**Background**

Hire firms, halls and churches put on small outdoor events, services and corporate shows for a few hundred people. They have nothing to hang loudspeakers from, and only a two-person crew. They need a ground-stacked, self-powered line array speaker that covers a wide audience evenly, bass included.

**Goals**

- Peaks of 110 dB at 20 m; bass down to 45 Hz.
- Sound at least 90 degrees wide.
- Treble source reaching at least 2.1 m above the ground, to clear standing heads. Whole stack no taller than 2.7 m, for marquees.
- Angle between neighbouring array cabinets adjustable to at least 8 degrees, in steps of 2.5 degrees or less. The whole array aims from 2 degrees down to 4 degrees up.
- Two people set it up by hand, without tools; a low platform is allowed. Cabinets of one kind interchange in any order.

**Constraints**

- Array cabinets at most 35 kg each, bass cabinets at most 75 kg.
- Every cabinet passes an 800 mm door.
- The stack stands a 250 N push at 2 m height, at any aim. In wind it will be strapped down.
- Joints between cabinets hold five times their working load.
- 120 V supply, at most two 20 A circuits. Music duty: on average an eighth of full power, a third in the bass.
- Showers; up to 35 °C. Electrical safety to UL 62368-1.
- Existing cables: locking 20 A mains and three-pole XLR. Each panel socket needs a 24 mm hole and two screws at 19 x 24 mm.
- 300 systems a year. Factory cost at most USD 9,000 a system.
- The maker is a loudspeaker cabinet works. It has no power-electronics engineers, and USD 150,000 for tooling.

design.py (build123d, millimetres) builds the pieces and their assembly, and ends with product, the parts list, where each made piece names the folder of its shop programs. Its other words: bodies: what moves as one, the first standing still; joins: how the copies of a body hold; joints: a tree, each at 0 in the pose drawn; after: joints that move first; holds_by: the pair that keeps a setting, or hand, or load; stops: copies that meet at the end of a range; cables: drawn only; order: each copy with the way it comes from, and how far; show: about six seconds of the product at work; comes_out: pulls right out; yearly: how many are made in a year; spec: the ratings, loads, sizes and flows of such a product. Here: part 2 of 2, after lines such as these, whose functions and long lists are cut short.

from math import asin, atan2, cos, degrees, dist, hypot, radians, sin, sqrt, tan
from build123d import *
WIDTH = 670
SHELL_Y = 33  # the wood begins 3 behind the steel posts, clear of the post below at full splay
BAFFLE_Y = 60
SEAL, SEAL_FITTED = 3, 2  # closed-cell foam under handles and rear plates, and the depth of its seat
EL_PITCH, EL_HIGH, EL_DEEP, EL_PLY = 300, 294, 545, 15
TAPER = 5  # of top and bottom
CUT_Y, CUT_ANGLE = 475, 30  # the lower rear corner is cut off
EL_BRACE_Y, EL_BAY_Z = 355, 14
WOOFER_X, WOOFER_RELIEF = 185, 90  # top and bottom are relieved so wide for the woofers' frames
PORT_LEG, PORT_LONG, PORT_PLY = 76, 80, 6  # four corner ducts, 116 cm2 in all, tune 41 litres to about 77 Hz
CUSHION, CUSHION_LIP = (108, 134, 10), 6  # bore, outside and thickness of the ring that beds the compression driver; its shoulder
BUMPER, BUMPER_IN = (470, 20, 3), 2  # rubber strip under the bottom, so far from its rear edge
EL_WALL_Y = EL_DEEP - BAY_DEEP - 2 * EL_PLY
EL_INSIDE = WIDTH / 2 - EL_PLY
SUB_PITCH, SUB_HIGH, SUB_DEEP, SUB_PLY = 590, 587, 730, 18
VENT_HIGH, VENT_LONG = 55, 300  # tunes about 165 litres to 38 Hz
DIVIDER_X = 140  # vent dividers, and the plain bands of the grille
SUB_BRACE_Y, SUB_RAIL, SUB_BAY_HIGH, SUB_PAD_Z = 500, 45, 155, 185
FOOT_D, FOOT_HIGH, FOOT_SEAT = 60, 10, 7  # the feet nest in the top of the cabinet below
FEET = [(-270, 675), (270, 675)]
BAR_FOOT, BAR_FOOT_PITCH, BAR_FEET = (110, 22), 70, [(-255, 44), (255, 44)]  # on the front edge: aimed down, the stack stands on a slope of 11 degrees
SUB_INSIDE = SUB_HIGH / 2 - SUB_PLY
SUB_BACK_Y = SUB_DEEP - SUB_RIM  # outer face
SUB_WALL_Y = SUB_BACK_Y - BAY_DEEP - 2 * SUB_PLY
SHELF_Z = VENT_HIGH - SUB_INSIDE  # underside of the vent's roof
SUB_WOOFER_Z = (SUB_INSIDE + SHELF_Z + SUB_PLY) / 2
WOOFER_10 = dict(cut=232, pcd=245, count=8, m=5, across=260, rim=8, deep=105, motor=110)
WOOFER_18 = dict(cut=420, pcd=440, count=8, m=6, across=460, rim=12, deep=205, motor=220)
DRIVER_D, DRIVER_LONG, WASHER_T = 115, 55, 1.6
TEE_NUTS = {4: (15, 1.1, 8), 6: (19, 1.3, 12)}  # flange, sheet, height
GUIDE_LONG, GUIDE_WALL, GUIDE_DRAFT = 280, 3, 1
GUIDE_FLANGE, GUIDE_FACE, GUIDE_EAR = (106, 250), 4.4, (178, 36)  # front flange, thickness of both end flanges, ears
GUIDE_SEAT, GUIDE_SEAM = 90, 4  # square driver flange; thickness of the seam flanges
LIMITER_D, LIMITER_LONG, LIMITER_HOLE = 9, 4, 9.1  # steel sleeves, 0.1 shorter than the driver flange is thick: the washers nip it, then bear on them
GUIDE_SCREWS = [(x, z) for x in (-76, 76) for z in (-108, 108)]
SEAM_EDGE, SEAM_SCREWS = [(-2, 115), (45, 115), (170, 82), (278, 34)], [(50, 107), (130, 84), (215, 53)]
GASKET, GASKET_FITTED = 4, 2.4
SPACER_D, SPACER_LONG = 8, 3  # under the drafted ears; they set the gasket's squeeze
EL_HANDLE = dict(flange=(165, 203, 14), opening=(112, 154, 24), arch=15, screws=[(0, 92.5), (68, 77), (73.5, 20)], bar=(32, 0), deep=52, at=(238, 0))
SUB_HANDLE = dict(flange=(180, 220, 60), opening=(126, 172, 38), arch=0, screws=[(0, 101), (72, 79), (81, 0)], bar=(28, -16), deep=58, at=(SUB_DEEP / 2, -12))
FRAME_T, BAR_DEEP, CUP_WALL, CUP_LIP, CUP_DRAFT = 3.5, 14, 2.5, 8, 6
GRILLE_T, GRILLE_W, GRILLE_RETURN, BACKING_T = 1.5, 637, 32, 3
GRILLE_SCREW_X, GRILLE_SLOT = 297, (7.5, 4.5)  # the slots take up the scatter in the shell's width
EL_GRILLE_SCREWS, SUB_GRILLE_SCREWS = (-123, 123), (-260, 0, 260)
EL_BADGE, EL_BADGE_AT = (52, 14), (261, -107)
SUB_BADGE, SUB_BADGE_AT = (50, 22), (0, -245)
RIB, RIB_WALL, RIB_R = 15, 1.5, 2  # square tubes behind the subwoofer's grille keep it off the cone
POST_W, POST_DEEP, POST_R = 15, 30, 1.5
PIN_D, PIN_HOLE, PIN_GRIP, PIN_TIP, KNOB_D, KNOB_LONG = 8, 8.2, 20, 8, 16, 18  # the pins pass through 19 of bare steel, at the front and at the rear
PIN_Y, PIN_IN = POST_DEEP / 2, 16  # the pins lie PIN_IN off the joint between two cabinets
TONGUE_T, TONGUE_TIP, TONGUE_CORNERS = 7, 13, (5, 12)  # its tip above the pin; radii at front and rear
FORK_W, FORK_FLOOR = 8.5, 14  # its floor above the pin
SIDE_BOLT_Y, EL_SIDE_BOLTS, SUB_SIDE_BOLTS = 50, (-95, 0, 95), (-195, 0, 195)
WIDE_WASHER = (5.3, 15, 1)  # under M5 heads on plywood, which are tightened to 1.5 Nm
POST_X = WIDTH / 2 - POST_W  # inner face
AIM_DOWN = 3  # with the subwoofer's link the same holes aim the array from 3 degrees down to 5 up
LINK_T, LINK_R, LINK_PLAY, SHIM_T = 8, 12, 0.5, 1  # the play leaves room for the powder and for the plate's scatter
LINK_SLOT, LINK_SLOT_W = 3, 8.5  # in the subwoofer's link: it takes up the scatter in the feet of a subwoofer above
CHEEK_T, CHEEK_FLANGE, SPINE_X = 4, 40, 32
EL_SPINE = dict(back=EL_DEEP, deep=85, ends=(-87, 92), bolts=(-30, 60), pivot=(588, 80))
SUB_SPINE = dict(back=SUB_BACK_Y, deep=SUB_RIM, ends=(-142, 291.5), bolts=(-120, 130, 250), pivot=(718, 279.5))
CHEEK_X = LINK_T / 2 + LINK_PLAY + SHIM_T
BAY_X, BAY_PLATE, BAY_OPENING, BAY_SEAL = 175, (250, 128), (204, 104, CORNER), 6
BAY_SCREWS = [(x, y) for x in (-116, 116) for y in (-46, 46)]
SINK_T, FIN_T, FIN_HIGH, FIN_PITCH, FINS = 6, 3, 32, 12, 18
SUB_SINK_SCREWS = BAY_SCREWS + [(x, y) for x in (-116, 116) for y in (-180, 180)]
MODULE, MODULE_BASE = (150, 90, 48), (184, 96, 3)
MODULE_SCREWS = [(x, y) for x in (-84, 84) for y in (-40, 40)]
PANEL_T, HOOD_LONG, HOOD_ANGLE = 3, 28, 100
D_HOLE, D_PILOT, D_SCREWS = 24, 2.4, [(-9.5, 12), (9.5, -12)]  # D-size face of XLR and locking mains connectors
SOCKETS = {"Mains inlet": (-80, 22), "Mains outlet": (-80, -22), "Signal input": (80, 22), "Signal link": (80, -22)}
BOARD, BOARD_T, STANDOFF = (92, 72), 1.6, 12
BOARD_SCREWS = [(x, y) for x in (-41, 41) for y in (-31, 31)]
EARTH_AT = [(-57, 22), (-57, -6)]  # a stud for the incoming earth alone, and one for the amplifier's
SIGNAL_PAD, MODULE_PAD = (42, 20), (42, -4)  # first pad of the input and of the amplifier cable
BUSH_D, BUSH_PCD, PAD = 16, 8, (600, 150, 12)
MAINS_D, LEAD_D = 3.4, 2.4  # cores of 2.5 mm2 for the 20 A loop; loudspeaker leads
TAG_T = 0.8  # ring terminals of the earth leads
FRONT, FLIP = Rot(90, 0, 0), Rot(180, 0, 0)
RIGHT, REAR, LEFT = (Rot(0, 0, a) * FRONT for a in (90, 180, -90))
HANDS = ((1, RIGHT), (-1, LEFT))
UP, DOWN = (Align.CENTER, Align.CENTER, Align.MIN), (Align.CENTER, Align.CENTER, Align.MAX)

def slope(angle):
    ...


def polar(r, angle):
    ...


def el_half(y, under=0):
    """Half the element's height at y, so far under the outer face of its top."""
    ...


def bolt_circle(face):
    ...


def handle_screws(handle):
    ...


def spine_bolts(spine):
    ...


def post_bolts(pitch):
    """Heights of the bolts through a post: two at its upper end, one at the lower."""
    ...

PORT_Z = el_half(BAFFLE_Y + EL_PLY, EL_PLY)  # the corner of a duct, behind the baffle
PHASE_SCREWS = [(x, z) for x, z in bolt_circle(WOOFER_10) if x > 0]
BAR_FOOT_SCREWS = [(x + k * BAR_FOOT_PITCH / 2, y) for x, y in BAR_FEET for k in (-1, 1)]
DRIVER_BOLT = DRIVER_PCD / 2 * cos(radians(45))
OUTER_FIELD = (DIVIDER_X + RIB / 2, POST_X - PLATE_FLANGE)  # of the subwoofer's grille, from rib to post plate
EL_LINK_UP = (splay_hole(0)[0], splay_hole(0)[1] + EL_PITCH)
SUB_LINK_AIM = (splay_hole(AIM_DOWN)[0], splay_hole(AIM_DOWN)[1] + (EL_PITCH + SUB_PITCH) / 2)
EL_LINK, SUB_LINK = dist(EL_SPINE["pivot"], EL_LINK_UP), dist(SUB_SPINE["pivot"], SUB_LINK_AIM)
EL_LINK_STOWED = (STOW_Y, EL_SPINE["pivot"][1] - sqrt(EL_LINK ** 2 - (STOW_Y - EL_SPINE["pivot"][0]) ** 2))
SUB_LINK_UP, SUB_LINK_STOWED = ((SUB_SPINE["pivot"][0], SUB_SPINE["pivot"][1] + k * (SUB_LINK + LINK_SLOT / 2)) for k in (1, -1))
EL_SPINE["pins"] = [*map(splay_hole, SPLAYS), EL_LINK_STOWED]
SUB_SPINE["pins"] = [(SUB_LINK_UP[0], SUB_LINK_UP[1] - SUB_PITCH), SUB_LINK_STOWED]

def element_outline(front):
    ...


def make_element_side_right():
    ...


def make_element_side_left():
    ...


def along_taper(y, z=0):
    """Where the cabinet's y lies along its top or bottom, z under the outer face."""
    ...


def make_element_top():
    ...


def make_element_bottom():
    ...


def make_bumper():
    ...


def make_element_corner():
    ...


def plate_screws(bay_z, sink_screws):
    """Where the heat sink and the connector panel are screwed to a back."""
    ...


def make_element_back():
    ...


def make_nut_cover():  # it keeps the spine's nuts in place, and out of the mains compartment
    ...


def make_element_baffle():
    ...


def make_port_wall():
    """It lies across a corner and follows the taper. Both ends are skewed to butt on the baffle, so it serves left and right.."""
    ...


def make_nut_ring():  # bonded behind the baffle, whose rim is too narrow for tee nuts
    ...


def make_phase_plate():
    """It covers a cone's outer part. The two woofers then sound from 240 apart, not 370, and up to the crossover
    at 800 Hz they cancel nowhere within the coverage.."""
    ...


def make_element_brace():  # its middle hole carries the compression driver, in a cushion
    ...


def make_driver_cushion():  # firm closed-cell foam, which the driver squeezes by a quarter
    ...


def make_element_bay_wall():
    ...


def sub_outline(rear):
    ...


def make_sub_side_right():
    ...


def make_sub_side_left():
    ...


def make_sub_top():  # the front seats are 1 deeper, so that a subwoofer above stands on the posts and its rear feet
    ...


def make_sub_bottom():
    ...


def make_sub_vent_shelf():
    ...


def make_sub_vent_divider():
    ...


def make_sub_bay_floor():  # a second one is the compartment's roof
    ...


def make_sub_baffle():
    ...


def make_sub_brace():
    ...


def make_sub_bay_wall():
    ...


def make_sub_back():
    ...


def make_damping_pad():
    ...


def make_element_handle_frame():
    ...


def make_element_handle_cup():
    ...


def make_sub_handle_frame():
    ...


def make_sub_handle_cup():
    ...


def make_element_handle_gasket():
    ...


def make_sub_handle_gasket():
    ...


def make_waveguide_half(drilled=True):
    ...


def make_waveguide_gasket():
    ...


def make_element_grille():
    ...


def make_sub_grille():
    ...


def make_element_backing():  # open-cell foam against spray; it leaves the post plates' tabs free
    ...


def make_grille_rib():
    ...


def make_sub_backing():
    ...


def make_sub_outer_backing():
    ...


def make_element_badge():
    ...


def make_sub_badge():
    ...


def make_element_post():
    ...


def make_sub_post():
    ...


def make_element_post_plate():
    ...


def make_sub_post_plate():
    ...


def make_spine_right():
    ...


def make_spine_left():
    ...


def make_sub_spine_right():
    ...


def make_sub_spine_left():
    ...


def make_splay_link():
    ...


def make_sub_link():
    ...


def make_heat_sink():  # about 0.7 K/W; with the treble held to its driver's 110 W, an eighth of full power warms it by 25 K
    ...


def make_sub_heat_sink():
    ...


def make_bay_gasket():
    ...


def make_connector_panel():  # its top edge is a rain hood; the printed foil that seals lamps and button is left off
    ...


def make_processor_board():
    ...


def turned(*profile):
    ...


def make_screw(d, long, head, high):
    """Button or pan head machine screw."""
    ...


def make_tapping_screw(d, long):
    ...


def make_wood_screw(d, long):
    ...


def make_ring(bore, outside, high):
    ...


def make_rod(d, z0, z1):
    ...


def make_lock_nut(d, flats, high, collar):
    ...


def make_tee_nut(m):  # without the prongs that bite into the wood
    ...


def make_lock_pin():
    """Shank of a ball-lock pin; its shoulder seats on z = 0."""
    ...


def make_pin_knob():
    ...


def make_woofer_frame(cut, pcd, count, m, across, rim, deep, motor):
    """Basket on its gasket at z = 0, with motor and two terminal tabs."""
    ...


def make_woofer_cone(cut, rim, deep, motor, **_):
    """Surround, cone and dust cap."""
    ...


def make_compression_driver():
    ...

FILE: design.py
def make_amplifier():
    """Supply and class D stages under a cover, on a base that passes their heat to the sink at z = 0."""
    with BuildPart() as part:
        Box(*MODULE_BASE, align=UP)
        Box(*MODULE, align=UP)
        with Locations((MODULE[0] / 2, 0, 30)):  # terminal row
            Box(20, 64, 12)
        with Locations(*MODULE_SCREWS):
            Hole(2.25)
    return part.part

def make_socket(male):
    """D-size chassis connector: flange on z = 0, three tags at the back."""
    with BuildPart() as part:
        with BuildSketch():
            RectangleRounded(26, 31, 3.5)
            with Locations(*D_SCREWS):
                Circle(1.6, mode=Mode.SUBTRACT)
        extrude(amount=2.5)
        Cylinder(D_HOLE / 2 - 0.2, 24, align=DOWN)
        with Locations((0, 0, 2.5)):
            Cylinder(9.7, 18, align=DOWN, mode=Mode.SUBTRACT)
            with Locations((0, 0, -18)):
                with PolarLocations(4, 3) if male else Locations((0, 0)):
                    Cylinder(1.2 if male else 7.9, 16, align=UP)
        with Locations(*[(0, y, -24) for y in (-6, 0, 6)]):
            Box(4.8, 0.8, 8, align=DOWN)
    return part.part


def make_earth_tag():
    with BuildPart() as part:
        Cylinder(4, TAG_T, align=UP)
        with Locations((0, 11, 0)):
            Box(4, 16, TAG_T, align=UP)
        Hole(2.15)
    return part.part


def make_cable_bush(wall, leads):
    """Oversize in its hole, with a lip behind the wall. It seals and grips each lead in a bore of its own."""
    r = BUSH_D / 2 + 0.3
    with BuildPart() as part:
        add(turned((0, -wall - 3), (r - 1, -wall - 3), (r + 0.7, -wall), (r, -wall), (r, 0), (r + 3, 0), (r + 3, 3), (0, 3)))
        with PolarLocations(BUSH_PCD / 2, leads):
            Hole(LEAD_D / 2)
    return part.part


def make_foot():
    r = FOOT_D / 2
    return turned((2.6, 0), (r, 0), (r - 3, FOOT_HIGH), (6, FOOT_HIGH), (6, 5), (2.6, 5))


def make_bar_foot():
    with BuildPart() as part:
        with BuildSketch():
            RectangleRounded(*BAR_FOOT, 6)
        extrude(amount=FOOT_HIGH, taper=5)
        with Locations((0, 0, FOOT_HIGH)), GridLocations(BAR_FOOT_PITCH, 0, 2, 1):
            CounterBoreHole(2.6, 6, FOOT_HIGH - 5)
    return part.part


# ---- Where the pieces sit in a cabinet

def spots(frame, points, z=0, turn=Rot()):
    return [frame * Pos(x, y, z) * turn for x, y in points]


def fittings(kind, pitch, handle, side_bolts, grille_screws, badge_at):
    """The sides and the front of both kinds of cabinet."""
    sides = {k: Pos(k * WIDTH / 2, 0, 0) * turn for k, turn in HANDS}
    grips = [side * Pos(k * handle["at"][0], handle["at"][1], -FRAME_T) for k, side in sides.items()]
    washers = [side * Pos(k * SIDE_BOLT_Y, z) for k, side in sides.items() for z in side_bolts]
    pins = [side * Pos(k * PIN_Y, pitch / 2 + PIN_IN) for k, side in sides.items()]
    return {
        f"{kind} side right": [sides[1]], f"{kind} side left": [sides[-1]],
        f"{kind} handle frame": grips, f"{kind} handle cup": grips,
        f"{kind} handle gasket": [grip * Pos(0, 0, -CUP_WALL - SEAL_FITTED) for grip in grips],
        "Handle screw": [p for grip in grips for p in spots(grip, handle_screws(handle), FRAME_T)],
        f"{kind} post": [Pos(k * (POST_X + POST_W / 2), PIN_Y) for k in (1, -1)],
        f"{kind} post plate": [Pos(k * POST_X, GRILLE_T) * Rot(0, 90 - 90 * k, 90) for k in (1, -1)],
        "Post screw": [side * Pos(k * PIN_Y, z) for k, side in sides.items() for z in post_bolts(pitch)] + [p * Pos(0, 0, WIDE_WASHER[2]) for p in washers],
        "Post washer": washers, "Front pin": pins, "Front knob": pins,
        f"{kind} grille": [FRONT], f"{kind} backing": [FRONT * Pos(0, 0, -GRILLE_T)], f"{kind} badge": spots(FRONT, [badge_at]),
        "Grille screw": spots(FRONT, [(x, z) for x in (-GRILLE_SCREW_X, GRILLE_SCREW_X) for z in grille_screws]),
    }


def electronics(kind, sink_name, sink_screws, back_y, ply, bay_z):
    sink, panel = (Pos(x, back_y, bay_z) * REAR for x in (-BAY_X, BAY_X))
    return {
        "Bay gasket": [plate * Pos(0, 0, -SEAL_FITTED) for plate in (sink, panel)],
        sink_name: [sink], f"{kind} amplifier": [sink * Rot(0, 180, 0)],
        "Amplifier screw": spots(sink, MODULE_SCREWS, -MODULE_BASE[2], FLIP),
        "Connector panel": [panel], **{name: spots(panel, [place], PANEL_T) for name, place in SOCKETS.items()},
        "Socket screw": spots(panel, [(x + u, y + v) for x, y in SOCKETS.values() for u, v in D_SCREWS], PANEL_T + 2.5),
        "Standoff": spots(panel, BOARD_SCREWS, PANEL_T, FLIP), "Processor board": [panel * Pos(0, 0, PANEL_T - STANDOFF - BOARD_T)],
        "Board screw": spots(panel, BOARD_SCREWS, PANEL_T - STANDOFF - BOARD_T, FLIP),
        "Earth stud": spots(panel, EARTH_AT, PANEL_T, FLIP), "Earth tag": spots(panel, EARTH_AT, 0, FLIP), "Earth nut": spots(panel, EARTH_AT, -TAG_T, FLIP),
        "Panel screw": spots(sink, sink_screws, SINK_T) + spots(panel, BAY_SCREWS, PANEL_T),
        "Panel nut": spots(Pos(0, back_y) * FRONT, plate_screws(bay_z, sink_screws), ply),
    }


def rear_rigging(cheeks, link_name, spine, ply, pinned_at):
    rear, (y, z), face = Pos(0, spine["back"]), spine["pivot"], CHEEK_X + CHEEK_T
    pin = spots(RIGHT, [pinned_at], face)
    return {
        f"{cheeks} right": [rear], f"{cheeks} left": [rear], "Rear pin": pin, "Rear knob": pin,
        "Spine screw": spots(rear * REAR, spine_bolts(spine), CHEEK_T), "Spine nut": spots(rear * FRONT, spine_bolts(spine), ply),
        link_name: spots(RIGHT, [(y, z)], -LINK_T / 2, Rot(0, 0, degrees(atan2(pinned_at[1] - z, pinned_at[0] - y)))),
        "Link washer": [Pos(k * (CHEEK_X - SHIM_T), y, z) * turn for k, turn in HANDS],
        "Link screw": spots(RIGHT, [(y, z)], face), "Link nut": spots(RIGHT, [(y, z)], -face, FLIP),
    }


def port_wall(i, j):
    """Place of the wall across the corner on side i, at the top or bottom j."""
    lid, wall, along = Vector(-i, 0, 0), Vector(0, -sin(radians(TAPER)), -j * cos(radians(TAPER))), Vector(0, cos(radians(TAPER)), -j * sin(radians(TAPER)))
    middle = (lid + wall) * PORT_LEG / 2 + along * (PORT_LEG / 2 * slope(TAPER) + PORT_LONG / 2)
    return Plane(middle + (i * EL_INSIDE, BAFFLE_Y + EL_PLY, j * PORT_Z), lid - wall, lid + wall).location

def element(link_at):
    def upright(y):
        return [Pos(0, y + EL_PLY) * FRONT]
    bottom = Pos(0, SHELL_Y, -el_half(SHELL_Y)) * Rot(TAPER, 0, 0)
    baffle, guide, rim = Pos(0, BAFFLE_Y) * FRONT, Pos(0, BAFFLE_Y - GASKET_FITTED), WOOFER_10["rim"]
    woofers = spots(baffle, [(-WOOFER_X, 0), (WOOFER_X, 0)])
    plates = [woofer * Pos(0, 0, rim) * Rot(0, 0, turn) for woofer, turn in zip(woofers, (180, 0))]
    halves, seat = [guide, guide * Rot(0, 180, 0)], guide * Pos(0, GUIDE_LONG) * FRONT
    bolts, nip = [(i * DRIVER_BOLT, j * DRIVER_BOLT) for i in (-1, 1) for j in (-1, 1)], GUIDE_FACE - (DRIVER_BOLT - 9) * slope(GUIDE_DRAFT / 2)
    return {
        **fittings("Element", EL_PITCH, EL_HANDLE, EL_SIDE_BOLTS, EL_GRILLE_SCREWS, EL_BADGE_AT),
        **electronics("Element", "Heat sink", BAY_SCREWS, EL_DEEP, EL_PLY, EL_BAY_Z), **rear_rigging("Spine", "Splay link", EL_SPINE, EL_PLY, link_at),
        "Element bottom": [bottom], "Element top": [Rot(0, 180, 0) * bottom], "Bumper": [bottom * Pos(0, along_taper(CUT_Y) - BUMPER_IN)],
        "Element corner": [Pos(0, CUT_Y, -el_half(CUT_Y)) * Rot(CUT_ANGLE, 0, 0)], "Element back": [Pos(0, EL_DEEP) * FRONT], "Nut cover": [Pos(0, EL_DEEP - EL_PLY) * FRONT],
        "Element baffle": upright(BAFFLE_Y), "Element brace": upright(EL_BRACE_Y), "Element bay wall": upright(EL_WALL_Y),
        "Port wall": [port_wall(i, j) for i in (1, -1) for j in (1, -1)],
        "Damping pad": [Pos(0, EL_WALL_Y) * FRONT], "Element cable bush": [Pos(0, EL_WALL_Y + EL_PLY) * REAR],
        "Woofer frame": woofers, "Woofer cone": woofers, "Nut ring": [woofer * Pos(0, 0, -EL_PLY) * FLIP for woofer in woofers],
        "Phase plate": plates, "Woofer screw": [p for plate in plates for p in spots(plate * Rot(0, 0, 180), PHASE_SCREWS)],
        "Phase plate washer": [p for plate in plates for p in spots(plate, PHASE_SCREWS, EL_PLY)],
        "Phase plate screw": [p for plate in plates for p in spots(plate, PHASE_SCREWS, EL_PLY + WIDE_WASHER[2])],
        "Waveguide half": halves, "Waveguide gasket": [baffle], "Waveguide spacer": spots(baffle, GUIDE_SCREWS),
        "Seam screw": [h * Pos(GUIDE_SEAM, y, z) * RIGHT for h in halves for y, z in SEAM_SCREWS],
        "Compression driver": [guide * Pos(0, GUIDE_LONG) * REAR], "Driver cushion": [Pos(0, EL_BRACE_Y + CUSHION[2]) * FRONT],
        "Driver sleeve": spots(seat, bolts), "Driver washer": spots(seat, bolts, nip), "Driver screw": spots(seat, bolts, nip + WASHER_T),
        "Waveguide screw": spots(guide * FRONT, GUIDE_SCREWS, GUIDE_FACE - (GUIDE_SCREWS[-1][0] - 4) * slope(GUIDE_DRAFT / 2)),
    }


def subwoofer(link_at):
    def upright(y):
        return [Pos(0, y + SUB_PLY) * FRONT]
    woofer, underside = Pos(0, BAFFLE_Y, SUB_WOOFER_Z) * FRONT, Pos(0, 0, -SUB_HIGH / 2)
    return {
        **fittings("Sub", SUB_PITCH, SUB_HANDLE, SUB_SIDE_BOLTS, SUB_GRILLE_SCREWS, SUB_BADGE_AT),
        **electronics("Sub", "Sub heat sink", SUB_SINK_SCREWS, SUB_BACK_Y, SUB_PLY, 0), **rear_rigging("Sub spine", "Sub link", SUB_SPINE, SUB_PLY, link_at),
        "Sub bottom": [Pos(0, 0, -SUB_INSIDE)], "Sub top": [Pos(0, 0, SUB_INSIDE) * Rot(0, 180, 0)],
        "Sub vent shelf": [Pos(0, 0, SHELF_Z + SUB_PLY)], "Sub bay floor": [Rot(0, turn, 0) * Pos(0, 0, -SUB_BAY_HIGH / 2) for turn in (0, 180)],
        "Sub vent divider": [Pos(x - SUB_PLY / 2, BAFFLE_Y + VENT_LONG / 2, -SUB_INSIDE) * RIGHT for x in (-DIVIDER_X, DIVIDER_X)],
        "Sub baffle": upright(BAFFLE_Y), "Sub brace": upright(SUB_BRACE_Y), "Sub bay wall": upright(SUB_WALL_Y), "Sub back": upright(SUB_BACK_Y - SUB_PLY),
        "Damping pad": [Pos(0, SUB_WALL_Y) * FRONT] + spots(Pos(0, SUB_BACK_Y - SUB_PLY) * FRONT, [(0, SUB_PAD_Z), (0, -SUB_PAD_Z)]),
        "Sub cable bush": [Pos(0, SUB_WALL_Y + SUB_PLY) * REAR],
        "Grille rib": [Pos(x, GRILLE_T + RIB / 2) for x in (-DIVIDER_X, DIVIDER_X)],
        "Sub outer backing": spots(FRONT, [(k * sum(OUTER_FIELD) / 2, 0) for k in (-1, 1)], -GRILLE_T),
        "Sub woofer frame": [woofer], "Sub woofer cone": [woofer],
        "Sub woofer screw": spots(woofer, bolt_circle(WOOFER_18), WOOFER_18["rim"]), "Sub woofer nut": spots(woofer, bolt_circle(WOOFER_18), -SUB_PLY, FLIP),
        "Foot": spots(underside, FEET, 0, FLIP), "Bar foot": spots(underside, BAR_FEET, 0, FLIP), "Foot screw": spots(underside, FEET + BAR_FOOT_SCREWS, -5, FLIP),
    }


FLOOR_Z = FOOT_HIGH - (SUB_PITCH - SUB_HIGH) / 2
HEIGHTS = [FLOOR_Z + (k + 0.5) * SUB_PITCH for k in range(2)] + [FLOOR_Z + 2 * SUB_PITCH + (k + 0.5) * EL_PITCH for k in range(4)]
# Cabinets 0 to 5, from the floor up. Those of a kind are alike, and differ only in where their link is pinned.
KITS = [subwoofer(SUB_LINK_UP), subwoofer(SUB_LINK_AIM), *[element(EL_LINK_UP)] * 3, element(EL_LINK_STOWED)]
SUBS, ELEMENTS, CABINETS = range(2), range(2, 6), range(6)


def placed(name, piece):
    return [Pos(0, 0, z) * place * piece for z, kit in zip(HEIGHTS, KITS) for place in kit.get(name, [])]


if __name__ == "__main__":
    assembly = Compound(children=[
        *placed("Sub side right", make_sub_side_right()),  # Sub side right
        *placed("Sub side left", make_sub_side_left()),  # Sub side left
        *placed("Sub top", make_sub_top()),  # Sub top
        *placed("Sub bottom", make_sub_bottom()),  # Sub bottom
        *placed("Sub back", make_sub_back()),  # Sub back
        *placed("Sub baffle", make_sub_baffle()),  # Sub baffle
        *placed("Sub brace", make_sub_brace()),  # Sub brace
        *placed("Sub vent shelf", make_sub_vent_shelf()),  # Sub vent shelf
        *placed("Sub vent divider", make_sub_vent_divider()),  # Sub vent divider
        *placed("Sub bay wall", make_sub_bay_wall()),  # Sub bay wall
        *placed("Sub bay floor", make_sub_bay_floor()),  # Sub bay floor
        *placed("Sub handle frame", make_sub_handle_frame()),  # Sub handle frame
        *placed("Sub handle cup", make_sub_handle_cup()),  # Sub handle cup
        *placed("Grille rib", make_grille_rib()),  # Grille rib
        *placed("Sub outer backing", make_sub_outer_backing()),  # Sub outer backing
        *placed("Sub grille", make_sub_grille()),  # Sub grille
        *placed("Sub backing", make_sub_backing()),  # Sub backing
        *placed("Sub badge", make_sub_badge()),  # Sub badge
        *placed("Sub post", make_sub_post()),  # Sub post
        *placed("Sub post plate", make_sub_post_plate()),  # Sub post plate
        *placed("Sub spine right", make_sub_spine_right()),  # Sub spine right
        *placed("Sub spine left", make_sub_spine_left()),  # Sub spine left
        *placed("Sub link", make_sub_link()),  # Sub link
        *placed("Element side right", make_element_side_right()),  # Element side right
        *placed("Element side left", make_element_side_left()),  # Element side left
        *placed("Element top", make_element_top()),  # Element top
        *placed("Element bottom", make_element_bottom()),  # Element bottom
        *placed("Element corner", make_element_corner()),  # Element corner
        *placed("Element back", make_element_back()),  # Element back
        *placed("Element baffle", make_element_baffle()),  # Element baffle
        *placed("Element brace", make_element_brace()),  # Element brace
        *placed("Element bay wall", make_element_bay_wall()),  # Element bay wall
        *placed("Port wall", make_port_wall()),  # Port wall
        *placed("Nut cover", make_nut_cover()),  # Nut cover
        *placed("Phase plate", make_phase_plate()),  # Phase plate
        *placed("Nut ring", make_nut_ring()),  # Nut ring
        *placed("Driver cushion", make_driver_cushion()),  # Driver cushion
        *placed("Bumper", make_bumper()),  # Bumper
        *placed("Element handle frame", make_element_handle_frame()),  # Element handle frame
        *placed("Element handle cup", make_element_handle_cup()),  # Element handle cup
        *placed("Element grille", make_element_grille()),  # Element grille
        *placed("Element backing", make_element_backing()),  # Element backing
        *placed("Element badge", make_element_badge()),  # Element badge
        *placed("Element post", make_element_post()),  # Element post
        *placed("Element post plate", make_element_post_plate()),  # Element post plate
        *placed("Spine right", make_spine_right()),  # Spine right
        *placed("Spine left", make_spine_left()),  # Spine left
        *placed("Splay link", make_splay_link()),  # Splay link
        *placed("Waveguide half", make_waveguide_half()),  # Waveguide half
        *placed("Waveguide gasket", make_waveguide_gasket()),  # Waveguide gasket
        *placed("Sub handle gasket", make_sub_handle_gasket()),  # Sub handle gasket
        *placed("Element handle gasket", make_element_handle_gasket()),  # Element handle gasket
        *placed("Bay gasket", make_bay_gasket()),  # Bay gasket
        *placed("Damping pad", make_damping_pad()),  # Damping pad
        *placed("Heat sink", make_heat_sink()),  # Heat sink
        *placed("Sub heat sink", make_sub_heat_sink()),  # Sub heat sink
        *placed("Connector panel", make_connector_panel()),  # Connector panel
        *placed("Processor board", make_processor_board()),  # Processor board
        *placed("Woofer frame", make_woofer_frame(**WOOFER_10)),  # Woofer frame
        *placed("Woofer cone", make_woofer_cone(**WOOFER_10)),  # Woofer cone
        *placed("Sub woofer frame", make_woofer_frame(**WOOFER_18)),  # Sub woofer frame
        *placed("Sub woofer cone", make_woofer_cone(**WOOFER_18)),  # Sub woofer cone
        *placed("Compression driver", make_compression_driver()),  # Compression driver
        *placed("Element amplifier", make_amplifier()),  # Element amplifier
        *placed("Sub amplifier", make_amplifier()),  # Sub amplifier
        *placed("Mains inlet", make_socket(male=True)),  # Mains inlet
        *placed("Mains outlet", make_socket(male=False)),  # Mains outlet
        *placed("Signal input", make_socket(male=False)),  # Signal input
        *placed("Signal link", make_socket(male=True)),  # Signal link
        *placed("Front pin", make_lock_pin()),  # Front pin
        *placed("Front knob", make_pin_knob()),  # Front knob
        *placed("Rear pin", make_lock_pin()),  # Rear pin
        *placed("Rear knob", make_pin_knob()),  # Rear knob
        *placed("Foot", make_foot()),  # Foot
        *placed("Bar foot", make_bar_foot()),  # Bar foot
        *placed("Sub cable bush", make_cable_bush(SUB_PLY, 2)),  # Sub cable bush
        *placed("Element cable bush", make_cable_bush(EL_PLY, 6)),  # Element cable bush
        *placed("Waveguide spacer", make_ring(4.3, SPACER_D, SPACER_LONG)),  # Waveguide spacer
        *placed("Panel nut", make_tee_nut(4)),  # Panel nut
        *placed("Sub woofer nut", make_tee_nut(6)),  # Sub woofer nut
        *placed("Spine nut", make_tee_nut(6)),  # Spine nut
        *placed("Woofer screw", make_screw(5, 30, 9.5, 2.75)),  # Woofer screw
        *placed("Phase plate screw", make_screw(5, 45, 9.5, 2.75)),  # Phase plate screw
        *placed("Phase plate washer", make_ring(*WIDE_WASHER)),  # Phase plate washer
        *placed("Sub woofer screw", make_screw(6, 35, 10.5, 3.3)),  # Sub woofer screw
        *placed("Post screw", make_screw(5, 20, 9.5, 2.75)),  # Post screw
        *placed("Post washer", make_ring(*WIDE_WASHER)),  # Post washer
        *placed("Spine screw", make_screw(6, 20, 10.5, 3.3)),  # Spine screw
        *placed("Link screw", make_screw(6, 30, 10.5, 3.3)),  # Link screw
        *placed("Driver sleeve", make_ring(6.6, LIMITER_D, LIMITER_LONG)),  # Driver sleeve
        *placed("Driver washer", make_ring(6.4, 18, WASHER_T)),  # Driver washer
        *placed("Driver screw", make_screw(6, 16, 10.5, 3.3)),  # Driver screw
        *placed("Grille screw", make_screw(4, 8, 7.6, 2.2)),  # Grille screw
        *placed("Amplifier screw", make_screw(4, 8, 7.6, 2.2)),  # Amplifier screw
        *placed("Board screw", make_screw(3, 6, 5.7, 1.65)),  # Board screw
        *placed("Handle screw", make_wood_screw(4, 14)),  # Handle screw
        *placed("Panel screw", make_screw(4, 25, 7.6, 2.2)),  # Panel screw
        *placed("Waveguide screw", make_tapping_screw(4.2, 19)),  # Waveguide screw
        *placed("Seam screw", make_tapping_screw(3.5, 13)),  # Seam screw
        *placed("Socket screw", make_tapping_screw(2.9, 9.5)),  # Socket screw
        *placed("Foot screw", make_tapping_screw(4.8, 16)),  # Foot screw
        *placed("Link washer", make_ring(6.1, 12, SHIM_T)),  # Link washer
        *placed("Link nut", make_lock_nut(6, 10, 5.2, 7)),  # Link nut
        *placed("Standoff", make_ring(3, 4.2, STANDOFF)),  # Standoff
        *placed("Earth stud", make_rod(4, 0, 12)),  # Earth stud
        *placed("Earth tag", make_earth_tag()),  # Earth tag
        *placed("Earth nut", make_lock_nut(4, 7, 3.2, 5)),  # Earth nut
    ])

# ---- The product

def copies(cabinet, *names):
    """Names of the copies of these pieces in one cabinet."""
    return [f"{name}-{sum(len(kit.get(name, [])) for kit in KITS[:cabinet]) + k + 1}" for name in names for k in range(len(KITS[cabinet].get(name, [])))]


def one(cabinet, name):
    return copies(cabinet, name)[0]


def kind(cabinet):
    return "Sub" if cabinet in SUBS else "Element"


def made(material, finish, *names):
    return {name: {"folder": name.lower().replace(" ", "_"), "material": material, "finish": finish} for name in names}


def unit(text, material, finish, grams, *names, **more):
    return {name: {"bought": text, "material": material, "finish": finish, "grams": grams, **more} for name in names}


def tee_nuts(m, pitch, grams, *names):
    _, t, high = TEE_NUTS[m]
    thread = {"male": False, "d": m, "pitch": pitch, "from": [0, 0, t - high], "to": [0, 0, t]}
    return unit(f"tee nut M{m} x {high}, four prongs, steel", "mild steel", "zinc steel", grams, *names, threads=[thread])


SUB_SHELL = [f"Sub {n}" for n in ("side right", "side left", "top", "bottom", "back", "baffle", "brace", "vent shelf", "vent divider", "bay wall", "bay floor")]
EL_SHELL = [f"Element {n}" for n in ("side right", "side left", "top", "bottom", "corner", "back", "baffle", "brace", "bay wall")]
PAINT, POWDER = "#38383d paint", "#2c2c30 paint"
LOCK_PIN = "ball lock pin 8 x 20, round handle, stainless, 28 kN double shear"
TEN, EIGHTEEN = "10-inch neodymium woofer, 260 mm frame, 16 ohm, 500 W, with gasket", "18-inch woofer, 100 mm coil, 8 ohm, 2000 W, with gasket"
AMPLIFIER = "class D amplifier module 120 V, {}, 0.9 V input, with fuse, mains filter, switching supply, thermal cut-out and 12 V outlet"
DRIVER_THREADS = [{"male": False, "d": 6, "pitch": 1, "from": [x, y, 0], "to": [x, y, 14]} for x in (-DRIVER_BOLT, DRIVER_BOLT) for y in (-DRIVER_BOLT, DRIVER_BOLT)]
# Machine screws without a lock nut have a locking patch on the thread, which their names leave out
BLACK_SCREWS = {"Post screw": "ISO7380 M5x20", "Grille screw": "ISO7380 M4x8", "Handle screw": "WOOD 4x14", "Woofer screw": "ISO7380 M5x30",
                "Phase plate screw": "ISO7380 M5x45", "Sub woofer screw": "ISO7380 M6x35", "Spine screw": "ISO7380 M6x20", "Link screw": "ISO7380 M6x30",
                "Panel screw": "ISO7380 M4x25", "Waveguide screw": "TAPPING 4.2x19", "Socket screw": "TAPPING 2.9x9.5"}
HARDWARE = {"Driver screw": "ISO7380 M6x16", "Amplifier screw": "ISO7380 M4x8", "Board screw": "ISO7380 M3x6", "Seam screw": "TAPPING 3.5x13",
            "Foot screw": "TAPPING 4.8x16", "Link nut": "ISO7040 M6",
            "Standoff": "STANDOFF M3x12", "Earth stud": "STUD M4x12", "Earth nut": "ISO10511 M4"}
PIECES = (

    made("plywood", PAINT, *SUB_SHELL, *EL_SHELL, "Port wall", "Nut cover", "Phase plate")
    | made("PA6-GF30", "#38383d plastic", "Sub handle frame", "Element handle frame")
    | made("ASA", "black plastic", "Sub handle cup", "Element handle cup") | made("ABS", "black plastic", "Waveguide half")
    | made("steel DC01", "#262626 paint", "Sub grille") | made("steel DC01", "#292326 paint", "Element grille")
    | made("foam", "#0c0c0c foam", "Sub backing", "Sub outer backing", "Element backing") | made("foam", "dark grey foam", "Damping pad")
    | made("aluminium 5052-H32", "aluminium", "Sub badge", "Element badge") | made("aluminium 5052-H32", POWDER, "Connector panel")
    | made("mild steel S235", POWDER, "Sub post plate", "Element post plate", "Spine right", "Spine left", "Sub spine right", "Sub spine left")
    | made("structural steel S355", POWDER, "Sub post", "Element post", "Sub link", "Splay link")
    | made("aluminium 6063-T6", "black anodised aluminium", "Heat sink", "Sub heat sink") | made("FR4", "green", "Processor board")
    | made("foam", "#0c0c0c foam", "Waveguide gasket", "Sub handle gasket", "Element handle gasket", "Bay gasket", "Driver cushion")
    | made("mild steel S235", "#262626 paint", "Grille rib") | made("mild steel S235", "zinc steel", "Nut ring") | made("rubber EPDM", "black rubber", "Bumper")
    | unit(TEN, "aluminium", "black paint", 2400, "Woofer frame") | unit(TEN, "paper", "black paper", 45, "Woofer cone")
    | unit(EIGHTEEN, "aluminium", "black paint", 12000, "Sub woofer frame") | unit(EIGHTEEN, "paper", "black paper", 220, "Sub woofer cone")
    | unit("compression driver, 38 mm exit, 76 mm coil, 8 ohm, with gasket", "steel", "black paint", 2200, "Compression driver", threads=DRIVER_THREADS)
    | unit(AMPLIFIER.format("1000 W + 550 W"), "aluminium", "aluminium", 900, "Element amplifier")
    | unit(AMPLIFIER.format("2 x 1000 W bridged"), "aluminium", "aluminium", 950, "Sub amplifier")
    | unit("locking mains inlet, D size, 250 V 20 A, IP65", "PA6", "blue plastic", 15, "Mains inlet")
    | unit("locking mains outlet, D size, 250 V 20 A, IP65", "PA6", "grey plastic", 15, "Mains outlet")
    | unit("XLR socket, 3 poles, female, D size", "zinc", "black paint", 22, "Signal input")
    | unit("XLR socket, 3 poles, male, D size", "zinc", "black paint", 20, "Signal link")
    | unit(LOCK_PIN, "stainless steel 304", "stainless steel", 14, "Front pin", "Rear pin") | unit(LOCK_PIN, "PA6", "black plastic", 5, "Front knob", "Rear knob")
    | unit("rubber foot 60 x 10 with steel washer, 100 kg", "rubber", "black rubber", 35, "Foot")
    | unit("rubber foot 110 x 22 x 10 with two steel washers, 100 kg", "rubber", "black rubber", 30, "Bar foot")
    | unit("multi-hole rubber grommet for a 16 mm hole, 2 leads, 18 mm wall", "rubber", "black rubber", 6, "Sub cable bush")
    | unit("multi-hole rubber grommet for a 16 mm hole, 6 leads, 15 mm wall", "rubber", "black rubber", 5, "Element cable bush")
    | unit("round spacer M4 x 3, bore 4.3, outside 8, nylon", "PA6", "black plastic", 0.1, "Waveguide spacer")
    | unit("compression limiter M6 x 4, bore 6.6, outside 9, steel", "mild steel", "zinc steel", 0.9, "Driver sleeve")
    | unit("large washer ISO7093 M5, 15 x 1, black zinc", "mild steel", "blackened steel", 1.2, "Post washer", "Phase plate washer")
    | unit("large washer ISO7093 M6, 18 x 1.6, zinc steel", "mild steel", "zinc steel", 2.8, "Driver washer")
    | unit("shim ring 6 x 12 x 1, stainless, DIN 988", "stainless steel 304", "stainless steel", 0.7, "Link washer")
    | unit("crimp ring terminal M4, 1.5-2.5 mm2", "copper", "tin", 0.7, "Earth tag")
    | tee_nuts(4, 0.7, 2, "Panel nut") | tee_nuts(6, 1, 4.4, "Sub woofer nut", "Spine nut")
    | {name: {"bought": size, "finish": "blackened steel"} for name, size in BLACK_SCREWS.items()}
    | {name: {"bought": size} for name, size in HARDWARE.items()})

BODY = ["subwoofers", "subwoofers", "element 1", "element 2", "element 3", "element 4"]
LINKS = ["Sub link" if c in SUBS else "Splay link" for c in CABINETS]


def in_stack(cabinet, point):
    return [point[0], point[1], point[2] + HEIGHTS[cabinet]]


def lock_pins(row):
    """Cabinet, name of the joint, copies and place of each ball-lock pin in the front or rear row."""
    return [(c, pin.lower().replace("-", " "), [pin, knob], place) for c in CABINETS
            for pin, knob, place in zip(copies(c, f"{row} pin"), copies(c, f"{row} knob"), KITS[c].get(f"{row} pin", []))]


def bodies():
    found = {name: [] for name in BODY}
    for c in CABINETS:
        found[BODY[c]] += copies(c, *[name for name in KITS[c] if not name.endswith((" pin", " knob", LINKS[c]))])
        found[f"link {c + 1}"] = copies(c, LINKS[c])
    return found | {name: parts for row in ("Front", "Rear") for _, name, parts, _ in lock_pins(row)}


def pin_slide(name, on, cabinet, place):
    return {"name": name, "type": "slide", "on": on, "moves": name, "at": in_stack(cabinet, list(place.position)),
            "axis": [round(v) for v in place.z_axis.direction], "range": [0, PIN_OUT]}


def joins(c):
    k, cross = kind(c), (SUB_SHELL if c in SUBS else EL_SHELL)[2:]
    glued = [(f"{k} side {hand}", name) for hand in ("right", "left") for name in cross if "divider" not in name]
    if c in SUBS:
        glued += [("Sub top", f"Sub {n}") for n in ("baffle", "brace", "back")] + [("Sub bottom", f"Sub {n}") for n in ("brace", "back", "vent divider")]
        glued += [("Sub vent shelf", "Sub baffle"), ("Sub vent shelf", "Sub vent divider"), ("Sub bay floor", "Sub bay wall"), ("Sub bay floor", "Sub back")]
    else:
        glued += [(f"Element {lid}", f"Element {n}") for lid in ("top", "bottom") for n in ("baffle", "brace", "bay wall")]
        glued += [("Element top", "Element back"), ("Element corner", "Element back"), ("Element corner", "Element bottom"), ("Element back", "Nut cover")]
        glued += [("Element baffle", "Port wall"), ("Element baffle", "Nut ring"), ("Element brace", "Driver cushion"), ("Element bottom", "Bumper")]
    glued += [(f"{k} grille", f"{k} backing"), (f"{k} grille", "Sub outer backing"), (f"{k} grille", f"{k} badge")]
    pairs = [[a, b, "glue"] for first, second in glued for a in copies(c, first) for b in copies(c, second)]
    pairs += [[pad, one(c, "Sub back" if n else f"{k} bay wall"), "glue"] for n, pad in enumerate(copies(c, "Damping pad"))]
    corners = [(hand, lid) for hand in ("side right", "side left") for lid in ("top", "bottom")]
    pairs += [[wall, one(c, f"Element {n}"), "glue"] for wall, corner in zip(copies(c, "Port wall"), corners) for n in corner]
    pairs += [[*copies(c, "Waveguide half"), "glue"]] * (c in ELEMENTS)
    pairs += [[rib, one(c, "Sub grille"), "weld"] for rib in copies(c, "Grille rib")]
    pressed = {"Standoff": "Connector panel", "Earth stud": "Connector panel", f"{k} cable bush": f"{k} bay wall",
               "Sub woofer nut": "Sub baffle", "Spine nut": f"{k} back", "Panel nut": f"{k} back"}
    return pairs + [[copy, one(c, seat), "press"] for name, seat in pressed.items() for copy in copies(c, name)]


def fit(c, *names, way=None):
    """Steps that put these pieces in, each along its own z axis unless a way is given."""
    steps = {}
    for name in names:
        for copy, place in zip(copies(c, name), KITS[c].get(name, [])):
            steps.setdefault((name, way or tuple(round(v, 4) for v in place.z_axis.direction)), []).append(copy)
    return [{"put": put, "from": list(toward), "travel": 800} for (_, toward), put in steps.items()]


def group(name, steps, way):
    return [{"group": name, "steps": steps}, {"put": [f"@{name}"], "from": list(way), "travel": 800}]


def paired(c, first, second):
    """The two parts of each bought unit go in together."""
    return [{"put": [a, b], "from": [round(v) for v in place.z_axis.direction], "travel": 800 if "Woofer" in first.title() else 60}
            for a, b, place in zip(copies(c, first), copies(c, second), KITS[c].get(first, []))]


def shell_order(c):
    up, pads = (0, 0, 1), [{"put": [pad], "from": [0, -1, 0], "travel": 30} for pad in copies(c, "Damping pad")]
    if c in SUBS:
        floor, roof = ({"put": [panel], "from": [0, 0, k], "travel": 30} for panel, k in zip(copies(c, "Sub bay floor"), (-1, 1)))
        return [*fit(c, "Sub bottom", "Sub vent divider", "Sub vent shelf", "Sub brace", way=up),
                *group(f"baffle {c}", fit(c, "Sub baffle", "Sub woofer nut"), up),
                *group(f"back {c}", fit(c, "Sub back", "Spine nut", "Panel nut") + pads[1:], up),
                *group(f"bay {c}", [*fit(c, "Sub bay wall", "Sub cable bush"), pads[0], floor, roof], (1, 0, 0)),
                *fit(c, "Sub top", way=up), *fit(c, "Sub side right", "Sub side left")]
    return [*fit(c, "Element bottom", "Element corner", way=up), *group(f"brace {c}", fit(c, "Element brace", "Driver cushion"), up),
            *group(f"baffle {c}", fit(c, "Element baffle", "Nut ring") + fit(c, "Port wall", way=(0, 1, 0)), up),
            *group(f"bay wall {c}", fit(c, "Element bay wall", "Element cable bush") + pads, up),
            *group(f"back {c}", fit(c, "Element back", "Spine nut", "Panel nut", "Nut cover"), up),
            *fit(c, "Element top", way=up), *fit(c, "Element side right", "Element side left"), *fit(c, "Bumper", way=(0, 0, -1))]


def through_cut_out(c, lift, *names):
    """Steps for pieces that come in through the nearer woofer's cut-out."""
    return [{"put": [copy], "path": [[0, -lift, 0], [(WOOFER_X if place.position.X >= 0 else -WOOFER_X) - place.position.X, 0, 0], [0, -400, 0]]}
            for name in names for copy, place in zip(copies(c, name), KITS[c][name])]


def waveguide_order(c):
    """The driver is pushed into its cushion, which holds it while the waveguide is bolted on."""
    first, second = copies(c, "Waveguide half")
    halves = [{"put": [first]}, {"put": [second], "from": [-1, 0, 0], "travel": 30}, *fit(c, "Seam screw")]
    return [*through_cut_out(c, DRIVER_LONG, "Compression driver"), *fit(c, "Waveguide gasket", "Waveguide spacer"), *group(f"waveguide {c}", halves, (0, -1, 0)),
            *fit(c, "Waveguide screw"), *through_cut_out(c, 20, "Driver sleeve", "Driver washer", "Driver screw")]


def spine_order(c):
    cheeks, (right, left) = "Sub spine" if c in SUBS else "Spine", ({"put": [washer], "from": [1, 0, 0], "travel": 60} for washer in copies(c, "Link washer"))
    steps = [*fit(c, f"{cheeks} left"), left, *fit(c, LINKS[c]), right, *fit(c, f"{cheeks} right", way=(1, 0, 0)), *fit(c, "Link screw", "Link nut")]
    return group(f"spine {c}", steps, (0, 1, 0)) + fit(c, "Spine screw")


def cabinet_order(c):
    k, back = kind(c), (0, 1, 0)
    panel = [*fit(c, "Connector panel"), *fit(c, "Standoff", "Earth stud", way=back), *fit(c, *SOCKETS, "Socket screw", "Earth tag", "Earth nut"),
             *fit(c, "Processor board", way=(0, -1, 0)), *fit(c, "Board screw")]
    grille_steps = [*fit(c, f"{k} grille"), *fit(c, "Grille rib", f"{k} backing", "Sub outer backing", way=back), *fit(c, f"{k} badge")]
    steps = [*shell_order(c), *fit(c, f"{k} post plate", f"{k} post", way=(0, -1, 0)), *fit(c, "Post washer", "Post screw"),
             *fit(c, f"{k} handle gasket", f"{k} handle cup", f"{k} handle frame", "Handle screw", "Foot", "Bar foot", "Foot screw"),
             *spine_order(c), *(waveguide_order(c) if c in ELEMENTS else []),
             *paired(c, "Woofer frame", "Woofer cone"), *paired(c, "Sub woofer frame", "Sub woofer cone"),
             *fit(c, "Woofer screw", "Phase plate", "Phase plate washer", "Phase plate screw", "Sub woofer screw", "Bay gasket"),
             *group(f"amplifier {c}", fit(c, "Heat sink", "Sub heat sink", f"{k} amplifier", "Amplifier screw"), back), *group(f"panel {c}", panel, back), *fit(c, "Panel screw"),
             *group(f"grille {c}", grille_steps, (0, -1, 0)), *fit(c, "Grille screw")]
    pins = [step for below in (c - 1, c) if below == 5 or 0 <= below < c for name in ("Front", "Rear") for step in paired(below, f"{name} pin", f"{name} knob")]
    return group(f"cabinet {c}", steps, (0, 0, 1)) + pins


def cable(d, finish, points):
    """A cable that runs smoothly through (body, cabinet, point) in turn."""
    spots = [Vector(in_stack(c, point)) for _, c, point in points]
    ways = [(spots[min(k + 1, len(spots) - 1)] - spots[max(k - 1, 0)]).normalized() for k in range(len(spots))]
    return {"d": d, "finish": finish, "through": [[body, list(spot), list(way)] for (body, _, _), spot, way in zip(points, spots, ways)]}


def lanyards():
    """Each pin hangs from a screw of the cabinet whose link it locks."""
    for c, name, _, place in lock_pins("Front"):
        (x, y, z), k = place.position, place.z_axis.direction.X
        low = (SUB_SIDE_BOLTS if c in SUBS else EL_SIDE_BOLTS)[-1]
        yield cable(1.2, "stainless steel", [(name, c, (x + 10 * k, y, z - 4)), (BODY[c], c, (x + 30 * k, y + 8, (z + low) / 2)), (BODY[c], c, (x + k, SIDE_BOLT_Y, low + 4))])
    for c, name, _, place in lock_pins("Rear"):
        (x, y, z), screw = place.position, KITS[c]["Link screw"][0].position
        yield cable(1.2, "stainless steel", [(name, c, (x + 10, y, z - 4)), (BODY[c], c, (x + 30, (y + screw.Y) / 2 + 20, (z + screw.Z) / 2 + 15)), (BODY[c], c, (screw.X + 1, screw.Y + 5, screw.Z))])


def wiring(c):
    """Mains, earth, signal and loudspeaker leads of one cabinet.."""
    def at(name, *point, copy=0):
        return list((KITS[c][name][copy] * Pos(*point)).position)

    def tag(socket, pole):
        return [at(socket, 0, 6 * pole, -31), at(socket, 0, 6 * pole, -44 - 3 * pole)]

    def terminal(k):
        return [at(f"{kind(c)} amplifier", MODULE[0] / 2 + reach, 29 - 5.8 * k, 30) for reach in (30, 10)]

    def across(k):
        return [at("Connector panel", x, 29 - 5.8 * k, -58) for x in (0, 150)]
    incoming, bond = ([at("Earth tag", 0, 18, TAG_T, copy=n), at("Earth tag", 0, 24, 22, copy=n)] for n in (0, 1))
    leads = [(MAINS_D, colour, tag("Mains inlet", pole) + tag("Mains outlet", pole)[::-1]) for pole, colour in ((1, "brown"), (0, "green"), (-1, "blue"))]
    leads += [(MAINS_D, colour, tag("Mains inlet", pole) + across(k) + terminal(k)) for k, (pole, colour) in enumerate(((1, "brown"), (-1, "blue")))]
    leads += [(MAINS_D, "green", tag("Mains inlet", 0) + incoming[::-1]), (MAINS_D, "green", bond + across(2) + terminal(2))]
    for pole in (1, 0, -1):  # screen, hot and cold
        x, y = SIGNAL_PAD[0], SIGNAL_PAD[1] - 2.5 * (1 - pole)
        leads += [(1.4, "grey", tag("Signal input", pole) + tag("Signal link", pole)[::-1]),
                  (1.4, "grey", tag("Signal input", pole) + [at("Processor board", x, y, -25), at("Processor board", x, y, 0)])]
    leads += [(4, "grey", [at("Processor board", *MODULE_PAD, z) for z in (0, -25)] + [at("Connector panel", 100, -8, -54)] + terminal(3))]  # six cores: 12 V, both bands, mute
    if c in SUBS:
        drivers = [("Sub woofer frame", 0, WOOFER_18, (80, SUB_BRACE_Y, 90))]
    else:
        drivers = [("Woofer frame", n, WOOFER_10, (k * 130, EL_BRACE_Y + 45, 40)) for n, k in enumerate((-1, 1))]
    runs = [[(x + u / 4, y, z), at(name, u, face["motor"] / 2 + 25, -face["deep"] - 10, copy=n), at(name, u, face["motor"] / 2 + 11, -0.65 * face["deep"] - 8, copy=n)]
            for name, n, face, (x, y, z) in drivers for u in (-8, 8)]
    runs += [[at("Compression driver", u, 0, DRIVER_LONG + z) for z in (16, 7)] for u in (-10, 10) if c in ELEMENTS]
    for k, run in enumerate(runs):
        bush = [at(f"{kind(c)} cable bush", *polar(BUSH_PCD / 2, 360 * k / len(runs)), z) for z in (15, 3, -21, -38)]
        leads.append((LEAD_D, ("red", "black")[k % 2], terminal(4 + k)[::-1] + bush + run))
    return [cable(d, f"{colour} plastic", [(BODY[c], c, point) for point in points]) for d, colour, points in leads]


def tilt_until_faces_meet(under, taper):
    """How far an element tips back about its front pins until its bumper lies on a top that begins so far under them."""
    _, y, z = (KITS[-1]["Bumper"][0] * Pos(0, 0, -BUMPER[2])).position - (0, PIN_Y, PIN_IN - EL_PITCH / 2)
    gap = PIN_Y * sin(radians(taper)) + under * cos(radians(taper))
    return round(degrees(atan2(z, y) + asin(gap / hypot(y, z))) + taper, 2)


def tilt_until_tongue_meets():
    """How far it tips forward until the floors of its forks lie on the tongues' front corners."""
    r = TONGUE_CORNERS[0]
    y, z = POST_DEEP / 2 - r, TONGUE_TIP - r
    return round(degrees(atan2(z, y) - asin((FORK_FLOOR - r) / hypot(y, z))), 2)


def link_line(c, turn=0):
    """The centre line of a cabinet's link, seen from the right."""
    place = Pos(0, 0, HEIGHTS[c]) * KITS[c][LINKS[c]][0] * Rot(0, 0, turn)
    return Edge.make_line(*[tuple((place * Pos(x, 0)).position)[1:] for x in (0, SUB_LINK + LINK_SLOT if c in SUBS else EL_LINK)])


def swing(c, way):
    """How far an unpinned link swings until it meets a cabinet or the next link."""
    shells = [Wire.make_polygon([(y, z + HEIGHTS[n]) for y, z in (sub_outline(SUB_BACK_Y) if n in SUBS else element_outline(SHELL_Y))]) for n in CABINETS[c:c + 2]]
    others, turn = [(shell, LINK_R) for shell in shells] + [(link_line(n), 2 * LINK_R) for n in CABINETS if abs(n - c) == 1], 0
    while (gap := min(link_line(c, turn).distance_to(other) - clear for other, clear in others)) > 0.02:
        turn += way * degrees(gap / (SUB_LINK + LINK_SLOT))
    return round(turn, 2)


TILT_FORWARD = tilt_until_tongue_meets()
HINGES = {c: "aim" if c == 2 else f"splay {c - 2}" for c in ELEMENTS}
TILT_BACK = {c: tilt_until_faces_meet(PIN_IN + (SUB_PITCH - SUB_HIGH) / 2, 0) if c == 2 else tilt_until_faces_meet(PIN_IN + (EL_PITCH - EL_HIGH) / 2, TAPER) for c in ELEMENTS}
PIN_OUT, PIN_CLEAR = PIN_GRIP + PIN_TIP + 2, PIN_GRIP + PIN_TIP - CHEEK_T - 1  # drawn right out; drawn just clear of the link
DRAWN = {f"rear pin {c}": PIN_OUT for c in ELEMENTS}
HOME = dict.fromkeys(DRAWN, 0)

product = {
    "name": "Line array stack",
    "yearly": 300,
    "pieces": PIECES,
    "bodies": bodies(),
    "joins": [join for c in CABINETS for join in joins(c)],
    "joints": [pin_slide(name, BODY[min(c + 1, 5)], c, place) | {"comes_out": True} for c, name, _, place in lock_pins("Front")]
    + [pin_slide(name, BODY[c], c, place) | {"comes_out": True} for c, name, _, place in lock_pins("Rear")]
    + [{"name": HINGES[c], "type": "hinge", "on": BODY[c - 1], "moves": BODY[c], "at": in_stack(c, (0, PIN_Y, PIN_IN - EL_PITCH / 2)), "axis": [-1, 0, 0],
        "range": [TILT_FORWARD, TILT_BACK[c]], "after": {f"rear pin {c}": PIN_OUT}, "holds_by": [one(c - 1, "Rear pin"), one(c, "Spine right")]} for c in ELEMENTS]
    + [{"name": f"link {c + 1}", "type": "hinge", "on": BODY[c], "moves": f"link {c + 1}", "at": in_stack(c, list(KITS[c][LINKS[c]][0].position)), "axis": [1, 0, 0],
        "range": [swing(c, -1), swing(c, 1)], "after": {f"rear pin {c + 1}": PIN_CLEAR}, "holds_by": [one(c, "Rear pin"), one(c, LINKS[c])]} for c in CABINETS],
    "stops": [{"joint": HINGES[c], "at": TILT_BACK[c], "between": [one(c, "Bumper"), one(c - 1, f"{kind(c - 1)} top")]} for c in ELEMENTS]
    + [{"joint": HINGES[c], "at": TILT_FORWARD, "between": [one(c, "Element post"), one(c - 1, f"{kind(c - 1)} post")]} for c in ELEMENTS],
    "cables": [*lanyards(), *[lead for c in CABINETS for lead in wiring(c)]],
    "order": [step for c in CABINETS for step in cabinet_order(c)],
    "show": [{"move": DRAWN, "seconds": 0.7}, {"move": {"aim": -AIM_DOWN, "splay 1": 3, "splay 2": 6, "splay 3": 10}, "seconds": 1.6}, {"move": HOME, "seconds": 0.6},
             {"light": True, "seconds": 1}, {"move": DRAWN, "seconds": 0.6}, {"move": dict.fromkeys(HINGES.values(), 0), "seconds": 1.2}, {"move": HOME, "seconds": 0.5}],
    "spec": {"volts": 120, "size": [None, None, 2390], "loads": [{"on": one(0, "Sub handle frame"), "newtons": 350, "way": [0, 0, 1]},
                                                                 {"on": one(2, "Element handle frame"), "newtons": 200, "way": [0, 0, 1]}]},
}
